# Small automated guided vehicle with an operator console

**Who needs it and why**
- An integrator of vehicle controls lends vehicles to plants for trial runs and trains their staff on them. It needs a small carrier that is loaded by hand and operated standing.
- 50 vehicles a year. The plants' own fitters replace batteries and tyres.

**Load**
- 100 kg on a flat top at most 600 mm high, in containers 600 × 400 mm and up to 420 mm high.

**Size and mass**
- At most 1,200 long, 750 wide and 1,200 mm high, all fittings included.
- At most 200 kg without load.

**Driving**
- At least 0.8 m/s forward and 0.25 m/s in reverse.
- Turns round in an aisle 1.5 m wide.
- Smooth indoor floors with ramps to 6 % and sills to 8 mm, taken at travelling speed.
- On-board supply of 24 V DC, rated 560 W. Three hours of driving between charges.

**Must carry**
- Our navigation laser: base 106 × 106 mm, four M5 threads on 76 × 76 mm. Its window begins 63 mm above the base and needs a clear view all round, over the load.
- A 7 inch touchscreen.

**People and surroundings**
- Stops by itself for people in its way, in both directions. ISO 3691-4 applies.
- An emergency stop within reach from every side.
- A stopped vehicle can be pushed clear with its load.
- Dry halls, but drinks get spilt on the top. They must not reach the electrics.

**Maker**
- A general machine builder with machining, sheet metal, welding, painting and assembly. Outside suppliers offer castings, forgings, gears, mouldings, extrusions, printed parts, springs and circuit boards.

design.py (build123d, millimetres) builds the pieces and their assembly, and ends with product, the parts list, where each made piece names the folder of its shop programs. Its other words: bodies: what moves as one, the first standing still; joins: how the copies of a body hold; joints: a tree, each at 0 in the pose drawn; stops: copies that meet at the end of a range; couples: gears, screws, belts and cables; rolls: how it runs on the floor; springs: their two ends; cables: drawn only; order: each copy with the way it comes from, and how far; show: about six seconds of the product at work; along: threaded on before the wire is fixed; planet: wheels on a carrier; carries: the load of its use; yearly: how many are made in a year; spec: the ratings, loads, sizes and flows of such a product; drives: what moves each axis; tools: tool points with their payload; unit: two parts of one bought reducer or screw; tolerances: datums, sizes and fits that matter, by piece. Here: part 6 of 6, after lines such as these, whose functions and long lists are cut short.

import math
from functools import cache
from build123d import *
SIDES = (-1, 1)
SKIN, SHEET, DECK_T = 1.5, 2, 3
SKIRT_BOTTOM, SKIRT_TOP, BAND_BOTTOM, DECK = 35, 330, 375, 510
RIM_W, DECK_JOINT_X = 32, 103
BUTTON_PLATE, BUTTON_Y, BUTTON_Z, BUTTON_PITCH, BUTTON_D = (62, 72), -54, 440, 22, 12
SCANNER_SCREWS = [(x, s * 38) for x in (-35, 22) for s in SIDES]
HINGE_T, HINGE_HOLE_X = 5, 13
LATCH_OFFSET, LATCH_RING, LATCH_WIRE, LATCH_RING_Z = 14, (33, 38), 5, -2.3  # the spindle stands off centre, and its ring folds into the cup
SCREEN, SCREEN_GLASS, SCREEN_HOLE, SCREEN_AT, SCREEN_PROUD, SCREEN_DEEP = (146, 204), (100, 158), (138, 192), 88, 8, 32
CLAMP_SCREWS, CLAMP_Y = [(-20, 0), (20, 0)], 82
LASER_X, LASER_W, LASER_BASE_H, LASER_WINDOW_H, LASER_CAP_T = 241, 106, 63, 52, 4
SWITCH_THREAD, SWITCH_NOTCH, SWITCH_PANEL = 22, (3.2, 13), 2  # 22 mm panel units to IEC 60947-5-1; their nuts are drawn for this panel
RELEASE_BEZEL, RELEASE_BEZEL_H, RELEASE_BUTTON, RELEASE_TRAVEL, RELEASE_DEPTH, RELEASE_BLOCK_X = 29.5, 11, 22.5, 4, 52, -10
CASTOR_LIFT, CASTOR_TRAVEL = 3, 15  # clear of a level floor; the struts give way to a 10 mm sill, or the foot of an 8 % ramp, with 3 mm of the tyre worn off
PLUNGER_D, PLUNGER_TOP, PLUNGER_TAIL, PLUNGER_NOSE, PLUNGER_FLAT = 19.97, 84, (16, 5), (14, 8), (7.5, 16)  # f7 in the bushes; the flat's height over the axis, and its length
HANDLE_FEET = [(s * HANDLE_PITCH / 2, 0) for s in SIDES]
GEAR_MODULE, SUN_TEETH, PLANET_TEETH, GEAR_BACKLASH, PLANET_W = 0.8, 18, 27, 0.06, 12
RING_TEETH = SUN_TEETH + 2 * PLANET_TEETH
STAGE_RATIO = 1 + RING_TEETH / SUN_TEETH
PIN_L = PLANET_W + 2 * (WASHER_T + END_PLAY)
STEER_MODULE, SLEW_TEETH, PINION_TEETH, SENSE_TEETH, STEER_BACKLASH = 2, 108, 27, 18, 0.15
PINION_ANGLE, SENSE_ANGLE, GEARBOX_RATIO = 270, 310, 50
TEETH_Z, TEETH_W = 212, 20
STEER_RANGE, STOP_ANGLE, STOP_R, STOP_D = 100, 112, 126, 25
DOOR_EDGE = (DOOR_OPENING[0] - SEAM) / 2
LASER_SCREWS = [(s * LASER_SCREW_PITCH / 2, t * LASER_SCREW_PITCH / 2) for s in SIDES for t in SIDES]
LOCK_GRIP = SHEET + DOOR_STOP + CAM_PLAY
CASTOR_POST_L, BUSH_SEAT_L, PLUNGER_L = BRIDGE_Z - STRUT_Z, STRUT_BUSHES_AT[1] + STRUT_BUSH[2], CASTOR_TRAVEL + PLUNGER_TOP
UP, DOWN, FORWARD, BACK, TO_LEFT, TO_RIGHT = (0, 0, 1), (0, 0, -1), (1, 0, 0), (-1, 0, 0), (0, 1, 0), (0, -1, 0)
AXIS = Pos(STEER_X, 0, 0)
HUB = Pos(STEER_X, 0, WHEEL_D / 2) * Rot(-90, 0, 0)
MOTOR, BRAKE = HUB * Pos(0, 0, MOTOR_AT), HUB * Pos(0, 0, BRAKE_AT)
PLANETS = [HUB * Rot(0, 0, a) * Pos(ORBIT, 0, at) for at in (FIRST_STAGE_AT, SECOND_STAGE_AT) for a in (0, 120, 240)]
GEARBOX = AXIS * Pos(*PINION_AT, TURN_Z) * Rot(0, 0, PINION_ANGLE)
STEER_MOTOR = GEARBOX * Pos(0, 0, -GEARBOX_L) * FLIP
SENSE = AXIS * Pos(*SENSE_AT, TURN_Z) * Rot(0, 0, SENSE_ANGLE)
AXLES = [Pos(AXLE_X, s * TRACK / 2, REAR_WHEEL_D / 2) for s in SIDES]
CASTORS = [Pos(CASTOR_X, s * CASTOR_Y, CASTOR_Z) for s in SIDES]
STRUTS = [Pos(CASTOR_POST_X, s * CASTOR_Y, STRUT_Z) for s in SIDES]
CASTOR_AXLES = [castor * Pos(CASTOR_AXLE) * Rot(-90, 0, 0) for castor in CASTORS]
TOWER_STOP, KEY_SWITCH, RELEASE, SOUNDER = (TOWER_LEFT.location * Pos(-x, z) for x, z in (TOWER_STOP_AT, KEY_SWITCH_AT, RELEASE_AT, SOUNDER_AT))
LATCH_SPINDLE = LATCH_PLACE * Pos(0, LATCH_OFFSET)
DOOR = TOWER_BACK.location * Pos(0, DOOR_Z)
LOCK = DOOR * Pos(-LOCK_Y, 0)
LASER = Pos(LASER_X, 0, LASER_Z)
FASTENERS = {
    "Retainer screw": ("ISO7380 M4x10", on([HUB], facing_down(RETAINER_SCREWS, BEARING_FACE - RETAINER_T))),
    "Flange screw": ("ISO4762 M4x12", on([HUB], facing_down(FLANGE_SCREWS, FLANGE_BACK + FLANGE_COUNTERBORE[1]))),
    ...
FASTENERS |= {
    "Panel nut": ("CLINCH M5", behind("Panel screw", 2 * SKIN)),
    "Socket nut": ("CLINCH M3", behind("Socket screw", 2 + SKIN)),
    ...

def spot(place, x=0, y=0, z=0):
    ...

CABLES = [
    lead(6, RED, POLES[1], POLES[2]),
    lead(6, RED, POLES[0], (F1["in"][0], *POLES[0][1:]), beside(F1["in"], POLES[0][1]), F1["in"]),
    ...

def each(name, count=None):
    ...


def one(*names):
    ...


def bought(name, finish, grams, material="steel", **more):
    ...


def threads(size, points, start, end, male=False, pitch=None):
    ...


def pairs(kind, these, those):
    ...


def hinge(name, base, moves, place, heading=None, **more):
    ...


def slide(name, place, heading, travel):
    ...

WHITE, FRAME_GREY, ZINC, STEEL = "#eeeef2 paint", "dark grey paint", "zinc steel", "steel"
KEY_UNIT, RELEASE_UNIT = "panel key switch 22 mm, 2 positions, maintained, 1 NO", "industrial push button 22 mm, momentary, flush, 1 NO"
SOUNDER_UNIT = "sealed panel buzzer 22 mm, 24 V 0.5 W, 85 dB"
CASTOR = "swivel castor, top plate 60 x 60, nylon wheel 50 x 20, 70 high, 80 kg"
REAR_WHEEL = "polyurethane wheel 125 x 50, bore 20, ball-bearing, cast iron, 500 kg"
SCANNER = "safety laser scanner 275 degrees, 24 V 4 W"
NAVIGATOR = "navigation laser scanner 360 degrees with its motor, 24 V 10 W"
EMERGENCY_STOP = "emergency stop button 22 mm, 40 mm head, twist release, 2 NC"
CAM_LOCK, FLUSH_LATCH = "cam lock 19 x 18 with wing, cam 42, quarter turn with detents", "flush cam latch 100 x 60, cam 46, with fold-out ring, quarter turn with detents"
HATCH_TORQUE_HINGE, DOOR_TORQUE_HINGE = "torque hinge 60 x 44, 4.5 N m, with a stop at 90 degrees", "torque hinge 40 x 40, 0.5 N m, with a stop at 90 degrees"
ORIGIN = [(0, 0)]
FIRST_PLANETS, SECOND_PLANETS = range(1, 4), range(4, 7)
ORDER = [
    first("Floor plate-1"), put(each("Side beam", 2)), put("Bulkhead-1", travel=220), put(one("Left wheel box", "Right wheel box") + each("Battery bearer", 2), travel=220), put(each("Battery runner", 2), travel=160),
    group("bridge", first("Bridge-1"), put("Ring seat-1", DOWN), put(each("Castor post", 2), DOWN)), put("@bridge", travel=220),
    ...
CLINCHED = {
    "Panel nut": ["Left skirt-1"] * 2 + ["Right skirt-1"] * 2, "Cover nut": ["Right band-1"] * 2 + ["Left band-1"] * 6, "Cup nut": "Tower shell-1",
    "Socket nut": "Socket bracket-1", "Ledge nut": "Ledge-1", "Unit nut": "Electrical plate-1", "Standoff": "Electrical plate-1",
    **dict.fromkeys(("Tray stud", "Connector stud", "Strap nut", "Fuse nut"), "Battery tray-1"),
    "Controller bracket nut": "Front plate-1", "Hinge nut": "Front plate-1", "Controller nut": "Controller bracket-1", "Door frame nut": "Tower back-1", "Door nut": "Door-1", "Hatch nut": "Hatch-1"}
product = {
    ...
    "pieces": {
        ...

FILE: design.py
        "Rear wheel bearings": bought(REAR_WHEEL, STEEL, 246, "bearing steel"),
        "Strut bush": bought("wrapped composite bush 20 x 23 x 25", "tin-plated steel", 19, "mild steel strip with sintered bronze and PTFE lining"),
        "Castor plate": bought(CASTOR, ZINC, 86),
        "Castor fork": bought(CASTOR, ZINC, 93),
        "Castor wheel": bought(CASTOR, "black plastic", 40, "PA6"),
        "Battery": bought("sealed lead battery 12 V 45 Ah, 197 x 165 x 170", "dark grey plastic", 12500, "ABS"),
        "Pole boot": bought("terminal boot for a 16 mm pole and 10 mm2 lead", "black rubber", 5, "rubber"),
        "Battery pad": bought("self-adhesive EPDM foam pad 60 x 25 x 10", "black rubber", 2.5, "foam"),
        "Battery sensor": bought("self-adhesive battery thermistor, NTC 10k, with lead", "black plastic", 3, "ABS"),
        "Tray handle": bought("bow handle, steel bar 10, centres 100, 40 high, tapped M5", "chrome", 92, threads=threads(5, HANDLE_FEET, 0, 12)),
        "Wear strip": bought("self-adhesive nylon wear strip 20 x 3, 460 long", "white plastic", 30, "PA6"),
        "Lead clip": bought("self-adhesive cable clip 7 mm", "black plastic", 1, "pa66"),
        "Harness clip": bought("self-adhesive cable clip 22 mm", "black plastic", 2, "pa66"),
        "Safety edge": bought("safety edge 14 x 28, EPDM, 8k2, self-adhesive, 700 long", "black rubber", 240, "rubber"),
        "Scanner base": bought(SCANNER, "#e0b020 paint", 220, "aluminium", threads=threads(5, SCANNER_SCREWS, 0, 8)),
        "Scanner hood": bought(SCANNER, "black plastic", 450, "PC"),
        "Battery gauge": bought("snap-in battery charge gauge 24 V, 42 x 18", "black plastic", 12, "ABS"),
        "Charge socket": bought("charging socket, 2 poles and 6 pilot contacts, 50 A, panel mount", "dark grey plastic", 70, "PC"),
        "Plate grommet": bought("rubber grommet for a 40 mm hole, 40 x 32, 2 mm panel", "black rubber", 7, "rubber"),
        "Bumper entry": bought("snap-in cable entry with strain relief for a 12 mm hole, 1 way", "black rubber", 1.2, "rubber"),
        "Strap pad": bought("self-adhesive EPDM foam strip 30 x 3, 384 long", "black rubber", 6, "foam"),
        "Cable entry": bought("slit snap-in cable entry for leads with plugs, with strain relief, for a 50 mm hole, 7 ways", "grey rubber", 20, "rubber"),
        "Band seal": bought("self-adhesive EPDM lip seal 12 x 2, 2930 long", "light grey rubber", 80, "rubber"),
        **{name: bought("battery connector pair, 2 poles and 2 pilot contacts, 120 A", "red plastic", 85, "PC") for name in ("Battery socket", "Battery plug")},
        "Top grommet": bought("rubber grommet for a 25 mm hole, 25 x 19, 2 mm panel", "black rubber", 3, "rubber"),
        "Servo drive": bought("servo drive 24 V, 30 A, 70 A peak, CAN, safe torque off", "black paint", 380, "aluminium"),
        "Contactor": bought("contactor 100 A DC with mirror contact, coil 24 V 3 W", "black plastic", 200, "PA6-GF30"),
        "Converter": bought("isolated DC converter 24 V to 24 V, 8 A", "aluminium", 260, "aluminium"),
        "Main fuse": bought("fuse holder with 60 A fuse, 32 V", "black plastic", 70, "PA6-GF30"),
        "Control fuse": bought("fuse holder with 10 A blade fuse, 32 V", "black plastic", 20, "PA6-GF30"),
        "Charge fuse": bought("fuse holder with 20 A blade fuse, 32 V", "black plastic", 20, "PA6-GF30"),
        "Charge relay": bought("relay 30 A DC with a signal contact, coil 24 V 1.5 W", "black plastic", 45, "PA6-GF30"),
        "Precharge resistor": bought("aluminium-housed resistor 22 ohm, 50 W", "#c8a24a paint", 30, "aluminium"),
        "Battery cutoff": bought("battery undervoltage cutoff 24 V, 65 A, with remote on/off input, 1.5 mA at rest", "blue plastic", 200, "ABS"),
        "Release relay": bought("relay 6 A DC with guided contacts, 2 changeover and 1 NC, coil 24 V 0.8 W", "black plastic", 50, "PA6-GF30"),
        "Release fuse": bought("fuse holder with 3 A blade fuse, 32 V", "black plastic", 20, "PA6-GF30"),
        "Key switch head": bought(KEY_UNIT, "black plastic", 12, "pa6", threads=threads(SWITCH_THREAD, ORIGIN, -SKIN, -16, True, 1.5)),
        "Key switch nut": bought(KEY_UNIT, "grey plastic", 2.5, "pa6", threads=threads(SWITCH_THREAD, ORIGIN, -SWITCH_PANEL, -7, pitch=1.5)),
        "Key switch contacts": bought(KEY_UNIT, "grey plastic", 20, "pa6"),
        "Release barrel": bought(RELEASE_UNIT, "black plastic", 12, "pa66", threads=threads(SWITCH_THREAD, ORIGIN, -1, -14, True, 1.5)),
        "Release nut": bought(RELEASE_UNIT, "grey plastic", 3, "pa66", threads=threads(SWITCH_THREAD, ORIGIN, -SWITCH_PANEL, -7, pitch=1.5)),
        "Release contacts": bought(RELEASE_UNIT, "grey plastic", 19, "pa66"),
        "Sounder": bought(SOUNDER_UNIT, "black plastic", 22, "ABS", threads=threads(SWITCH_THREAD, ORIGIN, -1, -16, True, 1.5)),
        "Sounder nut": bought(SOUNDER_UNIT, "grey plastic", 3, "pa66", threads=threads(SWITCH_THREAD, ORIGIN, -SWITCH_PANEL, -7, pitch=1.5)),
        "Key": bought(KEY_UNIT, "chrome", 24, "zinc alloy"),
        "Release button": bought(RELEASE_UNIT, "blue plastic", 2.5, "PC"),
        "Isolator": bought("battery isolator switch 100 A", "red plastic", 150, "PA6-GF30"),
        "Busbar": bought("busbar terminal, 5 ways, 100 A", "black plastic", 80, "PA6-GF30"),
        "Device rail": bought("top hat rail 35 x 7.5, IEC 60715, 180 long", ZINC, 60),
        "Safety controller": bought("safety controller 24 V 8 W with three encoder inputs and tested two-pole outputs of 2 A, rail mount", "yellow plastic", 560, "PC"),
        "Terminal block": bought("fused terminal block, 6 ways, 10 A, rail mount", "grey plastic", 70, "PA6"),
        "Side light strip": bought("LED strip in channel, red and green, 24 V 5 W, 500 long", "white plastic", 70, "PC"),
        "Corner light strip": bought("LED strip in bendable channel, red and green, 24 V 3 W, 310 long", "white plastic", 45, "PC"),
        "Hole plug": bought("hole plug 22 mm, flat head 26.5, panel 0.8 to 3.2", "#e4e4ea plastic", 1.6, "pa66"),
        "Push button": bought("panel push button 12 mm, momentary, flush, 2 A", "stainless steel", 9, "stainless steel", threads=threads(BUTTON_D, ORIGIN, 0, -14, True, 0.75)),
        "Push button nut": bought("panel nut M12 x 0.75", "nickel", 1.5, "brass", threads=threads(BUTTON_D, ORIGIN, 0, 2.5, pitch=0.75)),
        "Emergency stop body": bought(EMERGENCY_STOP, "yellow plastic", 14, "pa6", threads=threads(22, ORIGIN, -13, -0.5, True, 1.5)),
        "Emergency stop head": bought(EMERGENCY_STOP, "red plastic", 14, "pa6"),
        "Emergency stop ring": bought(EMERGENCY_STOP, "grey plastic", 4, "pa6", threads=threads(22, ORIGIN, -8, -2, pitch=1.5)),
        "Emergency stop contacts": bought(EMERGENCY_STOP, "grey plastic", 28, "pa6"),
        "Hatch hinge base": bought(HATCH_TORQUE_HINGE, "black paint", 55, "zinc"),
        "Hatch hinge leaf": bought(HATCH_TORQUE_HINGE, "black paint", 45, "zinc"),
        "Door hinge base": bought(DOOR_TORQUE_HINGE, "black paint", 32, "zinc"),
        "Door hinge leaf": bought(DOOR_TORQUE_HINGE, "black paint", 26, "zinc"),
        "Latch cup": bought(FLUSH_LATCH, "dark grey paint", 110, "zinc"),
        "Latch handle": bought(FLUSH_LATCH, "black paint", 16, "zinc"),
        "Latch ring": bought(FLUSH_LATCH, "black paint", 17, "zinc"),
        "Latch cam": bought(FLUSH_LATCH, ZINC, 14),
        "Lock barrel": bought(CAM_LOCK, "chrome", 18, "zinc", threads=threads(19, ORIGIN, 0, 0.2 - LOCK_GRIP, True, 1)),
        "Lock plug": bought(CAM_LOCK, "chrome", 24, "zinc"),
        "Lock cam": bought(CAM_LOCK, ZINC, 13),
        "Lock nut": bought(CAM_LOCK, ZINC, 3, threads=threads(19, ORIGIN, 0, 3, pitch=1)),
        "Vehicle controller": bought("vehicle controller, CAN, Ethernet and 16 outputs, 24 V 8 W", "dark grey paint", 750, "aluminium"),
        "Radio switch": bought("Ethernet switch with wireless client, 24 V 5 W", "blue paint", 260, "aluminium"),
        "Touchscreen case": bought("touchscreen 7 inch, panel mount, 24 V 8 W", "#55585c plastic", 520, "ABS", threads=threads(4, [(x, s * CLAMP_Y) for s in SIDES for x, _ in CLAMP_SCREWS], -SCREEN_DEEP, 8 - SCREEN_DEEP)),
        "Touchscreen glass": bought("touchscreen 7 inch, panel mount, 24 V 8 W", "#9a9e9c plastic", 80, "glass"),
        "Laser base": bought(NAVIGATOR, "#16225a paint", 480, "aluminium", threads=threads(5, LASER_SCREWS, 0, 10)),
        "Laser motor housing": bought(NAVIGATOR, "black plastic", 150, "PC"),
        "Laser head": bought(NAVIGATOR, "black plastic", 110, "PC"),
        "Laser window": bought(NAVIGATOR, "#a3122a plastic", 35, "acrylic"),
        "Laser cap": bought(NAVIGATOR, "black plastic", 25, "PC"),
        "Laser spacer": bought("aluminium round spacer M5 x 8, plain, outside 10", "aluminium", 1.2, "aluminium"),
        "Antenna": bought("wireless antenna 2.4 and 5 GHz, M8 stud, with lead", "black plastic", 60, "ABS", threads=threads(8, ORIGIN, 0, -10, True)),
        "Cable clip": bought("nylon P-clip 13 mm", "black plastic", 2, "pa66"),
        **{name: {"bought": standard} for name, (standard, _) in FASTENERS.items()},
        "Clip screw": {"bought": FASTENERS["Clip screw"][0], "finish": "blackened steel"},
        **{name: {"bought": FASTENERS[name][0], "finish": "blackened steel"} for name in ("Door frame screw", "Door screw", "Hinge screw", "Hatch screw", "Latch screw")},
    },
    "bodies": {
        "frame": ["Floor plate-1"],
        "steering": one("Ring gear", "Bearing spacer", "Bearing retainer", "Wheel bracket", "Tyre shield", "Traction motor stator", "Brake body", "Motor encoder case", "Turning plate",
                        "Slewing inner ring", "Cable guard", "Steering gearbox case", "Steering motor stator", "Angle encoder case") + each("Hub bearing inner ring", 2) + ["Cable entry-2"]
        + [copy for name in ("Retainer screw", "Ring screw", "Shield screw", "Traction motor screw", "Brake screw", "Bracket dowel", "Bracket screw", "Gearbox screw", "Steering motor screw",
                             "Encoder screw", "Inner ring screw", "Guard screw") for copy in each(name)],
        "drive wheel": one("Wheel rim", "Drive wheel centre", "Tyre", "Shaft seal", "Wheel flange", "Sun bearing outer ring", "Grease screw") + each("Hub bearing outer ring", 2)
        + each("Flange screw") + each("Flange dowel") + each("Wheel screw") + [f"Planet pin-{k}" for k in SECOND_PLANETS] + each("Thrust washer", 12)[6:],
        "carrier": one("Planet carrier", "Second sun", "Thrust button", "Sun bearing inner ring") + [f"Planet pin-{k}" for k in FIRST_PLANETS] + each("Thrust washer", 6),
        "traction rotor": one("Traction motor rotor", "First sun", "Brake key", "Brake disc", "Motor encoder hub"),
        **{f"planet {k}": [f"Planet-{k}", f"Needle bearing-{k}"] for k in range(1, 7)},
        "pinion": one("Steering gearbox output", "Pinion key", "Steering pinion", "Pinion retainer", "Pinion screw"),
        "steering rotor": one("Steering motor rotor", "Steering gearbox input", "Steering key"),
        "encoder pinion": one("Angle encoder shaft", "Encoder key", "Encoder pinion", "Set screw"),
        "right wheel": ["Rear wheel centre-1", "Rear wheel tread-1"],
        "left wheel": ["Rear wheel centre-2", "Rear wheel tread-2"],
        **{f"{side} {body}": [f"Castor {part}-{k}"] for k, side in enumerate(("right", "left"), 1) for body, part in (("swivel", "fork"), ("castor", "wheel"))},
        **{f"{side} strut": [f"{name}-{k}" for name in ("Castor plunger", "Castor foot", "Guide screw", "Castor plate")] + each("Castor screw")[4 * k - 4:4 * k] for k, side in enumerate(("right", "left"), 1)},
        "brake release": ["Release button-1"],
        "key": ["Key-1"],
        "laser head": ["Laser head-1"],
        "hatch": one("Hatch", "Latch cup") + each("Hatch hinge leaf", 2) + each("Hatch screw") + each("Latch screw") + each("Hatch nut"),
        "latch": one("Latch handle", "Latch cam"),
        "latch ring": ["Latch ring-1"],
        "door": one("Door", "Lock barrel", "Lock nut") + each("Door hinge leaf", 2) + each("Door screw") + each("Door nut"),
        "lock": one("Lock plug", "Lock cam"),
    },
    "joins": [
        # MIG fillet welds of the frame and the deck frame
        *pairs("weld", "Floor plate-1", each("Side beam", 2) + one("Bulkhead", "Left wheel box", "Right wheel box") + each("Battery bearer", 2)),
        *pairs("weld", each("Side beam", 2), "Bulkhead-1"), *pairs("weld", each("Side beam", 2), "Bridge-1"), *pairs("weld", each("Side beam", 2), one("Right wheel box", "Left wheel box")),
        *pairs("weld", each("Front post", 2), "Bridge-1"), *pairs("weld", each("Rear post", 2), one("Right wheel box", "Left wheel box")),
        *pairs("weld", each("Front post", 2) + each("Rear post", 2), each("Post cap", 4)),
        *pairs("weld", each("Castor post", 2) + ["Ring seat-1"], "Bridge-1"), *pairs("weld", each("Castor plunger", 2), each("Castor foot", 2)),
        *[join for support in each("Battery bearer", 2) + ["Bulkhead-1"] for join in pairs("weld", each("Battery runner", 2), support)],
        *pairs("weld", each("Cross tube", 2), "Deck frame-1"), *pairs("weld", each("Deck post", 4), each("Post foot", 4)),
        *[[f"{name}-{k}", f"Cross tube-{(k + 1) // 2}", "weld"] for name in ("Deck post", "Lifting plate") for k in range(1, 5)],
        *pairs("weld", each("Deck post", 4), ["Neck-2", "Neck-1"]),
        *pairs("weld", each("Side rib", 2) + ["Hinge rib-1"] + each("Outrigger", 4), "Deck frame-1"), *pairs("weld", each("Side rib", 2), "Hinge rib-1"),
        *pairs("weld", each("Side rib", 2), "Cross tube-1"), *pairs("weld", each("Side rib", 2), "Cross tube-2"), *pairs("weld", each("Outrigger", 4), ["Cross tube-1"] * 2 + ["Cross tube-2"] * 2),
        *pairs("weld", each("Neck", 2), "Cable arm-1"), *pairs("weld", each("Neck", 2), "Band floor-1"), ["Gutter-1", "Hinge rib-1", "weld"],
        *pairs("weld", each("Fork cheek", 4), ["Fork plate-1"] * 2 + ["Fork plate-2"] * 2),
        # TIG seams of the covers, ground flush
        *pairs("weld", "Ledge-1", one("Left skirt", "Right skirt")), ["Left skirt-1", "Right skirt-1", "weld"], *pairs("weld", each("Skirt tab", 4), one("Right skirt", "Left skirt")),
        *pairs("weld", each("Bumper carrier", 2), "Left skirt-1"), *pairs("weld", each("Bumper carrier", 2), "Right skirt-1"),
        ["Left band-1", "Right band-1", "weld"], *pairs("weld", "Front rim-1", one("Left band", "Right band")), *pairs("weld", "Rear rim-1", one("Left band", "Right band")),
        *pairs("weld", "Tower shell-1", one("Tower base", "Tower back", "Tower cap")), *pairs("weld", "Tower back-1", one("Tower cap", "Door stop")),
        ["Service panel-1", "Socket bracket-1", "weld"],
        # drive unit
        *pairs("press", each("Hub bearing outer ring", 2) + ["Shaft seal-1"], "Wheel rim-1"),
        *pairs("press", each("Needle bearing", 6), each("Planet", 6)), *pairs("press", each("Planet pin", 6), ["Planet carrier-1"] * 3 + ["Wheel flange-1"] * 3),
        ["Second sun-1", "Planet carrier-1", "press"], ["Thrust button-1", "Second sun-1", "press"], ["Sun bearing outer ring-1", "Wheel flange-1", "press"],
        ["First sun-1", "Traction motor rotor-1", "press"],  # the rotor stands on its rear shaft for this, so its bearings take no load
        ["Motor encoder hub-1", "Traction motor rotor-1", "press"],
        *pairs("press", each("Flange dowel"), "Wheel rim-1"), *pairs("press", each("Bracket dowel"), "Wheel bracket-1"), *pairs("press", each("Fork dowel"), ["Fork plate-1"] * 2 + ["Fork plate-2"] * 2),
        # clinch parts: the sheet flows into an undercut of the shank, and a stud pulls against its flush head; both are drawn plain
        *[join for name, sheets in CLINCHED.items() for join in pairs("press", each(name), sheets)],
        # fittings
        *pairs("press", each("Strut bush", 4), ["Castor post-1"] * 2 + ["Castor post-2"] * 2), ["Band seal-1", "Band floor-1", "glue"], ["Socket frame-1", "Service panel-1", "glue"],
        *pairs("glue", each("Safety edge", 2), each("Bumper carrier", 2)), *pairs("glue", each("Bumper cap", 4), ["Bumper carrier-1"] * 2 + ["Bumper carrier-2"] * 2),
        *pairs("glue", each("Side light strip", 2), one("Right band", "Left band")), *pairs("glue", each("Corner light strip", 4), one("Left band", "Right band")),
        *pairs("glue", each("Side lens", 2), each("Side light strip", 2)), *pairs("glue", each("Front lens", 2) + each("Rear lens", 2), each("Corner light strip", 4)),
        *pairs("snap", each("Hole plug", 4), ["Right band-1"] * 2 + ["Left band-1"] * 2), ["Battery gauge-1", "Right skirt-1", "snap"], ["Touchscreen glass-1", "Touchscreen case-1", "glue"], ["Strap pad-1", "Battery strap-1", "glue"],
        *pairs("snap", each("Bumper entry", 2) + each("Cable entry", 2), one("Left skirt", "Right skirt", "Cable arm", "Cable guard")),
        *pairs("glue", each("Battery pad", 10), ["Battery tray-1"] * 8 + ["Battery-1"] * 2), *pairs("glue", each("Wear strip", 2), each("Battery runner", 2)),
        *pairs("glue", each("Lead clip", 2) + ["Battery sensor-1"], each("Battery", 2)), *pairs("glue", each("Harness clip", 2), "Ledge-1"),
        *pairs("press", each("Pole boot", 4), ["Battery-1"] * 2 + ["Battery-2"] * 2),
        *pairs("snap", one("Safety controller", "Terminal block"), "Device rail-1"),
        *pairs("snap", one("Key switch contacts", "Release contacts"), one("Key switch head", "Release barrel")),
    ],
    # rim and flange are screwed together, still empty, to ream their dowel holes; they are match-marked and stay a pair
    "tolerances": {"together": [["Wheel rim", "Wheel flange"]]},

    "joints": [
        hinge("steering", "frame", "steering", AXIS * Pos(0, 0, TEETH_Z + TEETH_W / 2), range=[-STEER_RANGE, STEER_RANGE]),
        hinge("traction", "steering", "drive wheel", HUB),
        hinge("carrier", "steering", "carrier", HUB),
        hinge("traction rotor", "steering", "traction rotor", MOTOR),
        *[hinge(f"planet {k}", "carrier" if k in FIRST_PLANETS else "drive wheel", f"planet {k}", place * Pos(0, 0, PIN_L / 2)) for k, place in enumerate(PLANETS, 1)],
        hinge("pinion", "steering", "pinion", GEARBOX),
        hinge("steering rotor", "steering", "steering rotor", STEER_MOTOR, UP),
        hinge("encoder pinion", "steering", "encoder pinion", SENSE),
        hinge("right wheel", "frame", "right wheel", AXLES[0], TO_LEFT),
        hinge("left wheel", "frame", "left wheel", AXLES[1], TO_LEFT),
        *[joint for side, strut, castor, axle in zip(("right", "left"), STRUTS, CASTORS, CASTOR_AXLES) for joint in (
            slide(f"{side} strut", strut, UP, CASTOR_TRAVEL),
            hinge(f"{side} swivel", f"{side} strut", f"{side} swivel", castor * Pos(0, 0, -9)), hinge(f"{side} castor", f"{side} swivel", f"{side} castor", axle))],
        slide("brake release", RELEASE * Pos(0, 0, 8), TO_RIGHT, RELEASE_TRAVEL),
        hinge("key", "frame", "key", KEY_SWITCH * Pos(0, 0, 5), range=[-90, 0], holds_by=one("Key", "Key switch head")),
        hinge("laser", "frame", "laser head", LASER * Pos(0, 0, LASER_BASE_H)),
        hinge("hatch", "frame", "hatch", Pos(DECK_JOINT_X, 0, DECK + HINGE_T), TO_LEFT, range=[0, 90], after={"latch ring": 90, "latch": 90}, holds_by=one("Hatch hinge leaf", "Hatch hinge base")),
        hinge("latch", "hatch", "latch", LATCH_SPINDLE, range=[0, 90], after={"latch ring": 90}, holds_by=one("Latch handle", "Latch cup")),
        hinge("latch ring", "latch", "latch ring", LATCH_SPINDLE * Pos(0, 0, LATCH_RING_Z), FORWARD, range=[0, 90], holds_by=one("Latch ring", "Latch handle")),
        hinge("door", "frame", "door", DOOR * Pos(-DOOR_EDGE, 0, HINGE_T), DOWN, range=[0, 90], after={"lock": 90}, holds_by=one("Door hinge leaf", "Door hinge base")),
        hinge("lock", "door", "lock", LOCK, range=[0, 90], holds_by=one("Lock plug", "Lock barrel")),
    ],
    "stops": [
        {"joint": "hatch", "at": 0, "between": one("Hatch", "Deck frame")},
        {"joint": "hatch", "at": 90, "between": one("Hatch hinge leaf", "Hatch hinge base")},
        {"joint": "door", "at": 0, "between": one("Door", "Door stop")},
        {"joint": "door", "at": 90, "between": one("Door hinge leaf", "Door hinge base")},
        *[{"joint": f"{side} strut", "at": end, "between": [f"{name}-{k}", f"Castor post-{k}"]}
          for k, side in enumerate(("right", "left"), 1) for end, name in ((0, "Guide screw"), (CASTOR_TRAVEL, "Castor foot"))],
    ],
    "springs": [{"copy": f"Castor spring-{k}", "from": ["frame", list(spot(strut, z=CASTOR_POST_L))], "to": [f"{side} strut", list(spot(strut, z=PLUNGER_TOP))]}
                for k, (side, strut) in enumerate(zip(("right", "left"), STRUTS), 1)],
    "couples": [
        {"follows": "carrier", "drive": "traction", "ratio": STAGE_RATIO, "between": ["Second sun-1", "Planet-4"], "planet": True},
        {"follows": "traction rotor", "drive": "carrier", "ratio": STAGE_RATIO, "between": ["First sun-1", "Planet-1"], "planet": True},
        *[{"follows": f"planet {k}", "drive": "carrier" if k in FIRST_PLANETS else "traction", "ratio": -RING_TEETH / PLANET_TEETH, "between": [f"Planet-{k}", "Ring gear-1"], "planet": True} for k in range(1, 7)],
        {"follows": "pinion", "drive": "steering", "ratio": SLEW_TEETH / PINION_TEETH, "between": one("Steering pinion", "Slewing outer ring"), "planet": True},
        {"follows": "encoder pinion", "drive": "steering", "ratio": SLEW_TEETH / SENSE_TEETH, "between": one("Encoder pinion", "Slewing outer ring"), "planet": True},
        {"follows": "steering rotor", "drive": "pinion", "ratio": GEARBOX_RATIO, "between": one("Steering gearbox input", "Steering gearbox output"), "unit": True},
    ],
    "drives": [
        {"joint": "steering", "by": one("Steering motor stator", "Steering motor rotor"), "rated": 54, "peak": 150, "speed": 90},  # 0.32 N m x 200 x 0.85; the peak is held to the gearbox's 40 N m
        {"joint": "traction", "by": one("Traction motor stator", "Traction motor rotor"), "rated": 29, "peak": 87, "speed": 720, "brake": True},  # 1.27 N m x 25 x 0.92
        {"joint": "laser", "by": one("Laser motor housing", "Laser head"), "rated": 0.01, "peak": 0.03, "speed": 7200},
    ],
    "rolls": {"along": list(FORWARD), "wheels": [["traction", "Tyre-1"], ["right wheel", "Rear wheel tread-1"], ["left wheel", "Rear wheel tread-2"]], "driven_by": "traction"},
    "tools": [{"on": "Hatch-1", "at": [-100, 0, DECK], "payload_kg": 100}],  # spread over the hatch
    "carries": [{"on": ["Hatch-1"], "newtons": 1000}],
    "cables": CABLES,
    "order": ORDER,
    "show": [
        {"light": True, "seconds": 0.3},
        {"move": {"traction": 540, "laser": 1080}, "seconds": 1.6},
        {"move": {"steering": 90, "laser": 1620}, "seconds": 1},
        {"move": {"steering": -90, "laser": 2340}, "seconds": 1.4},
        {"move": {"steering": 0, "laser": 2880}, "seconds": 1},
        {"move": {"traction": 0, "laser": 3960}, "seconds": 1.6},
        {"move": {"latch ring": 90}, "seconds": 0.2},
        {"move": {"latch": 90, "lock": 90}, "seconds": 0.3},
        {"move": {"hatch": 80, "door": 12}, "seconds": 1.2},
    ],
    "spec": {"size": [1038, 655, 1068], "grams": 150000, "volts": 24, "watts": 560},
}
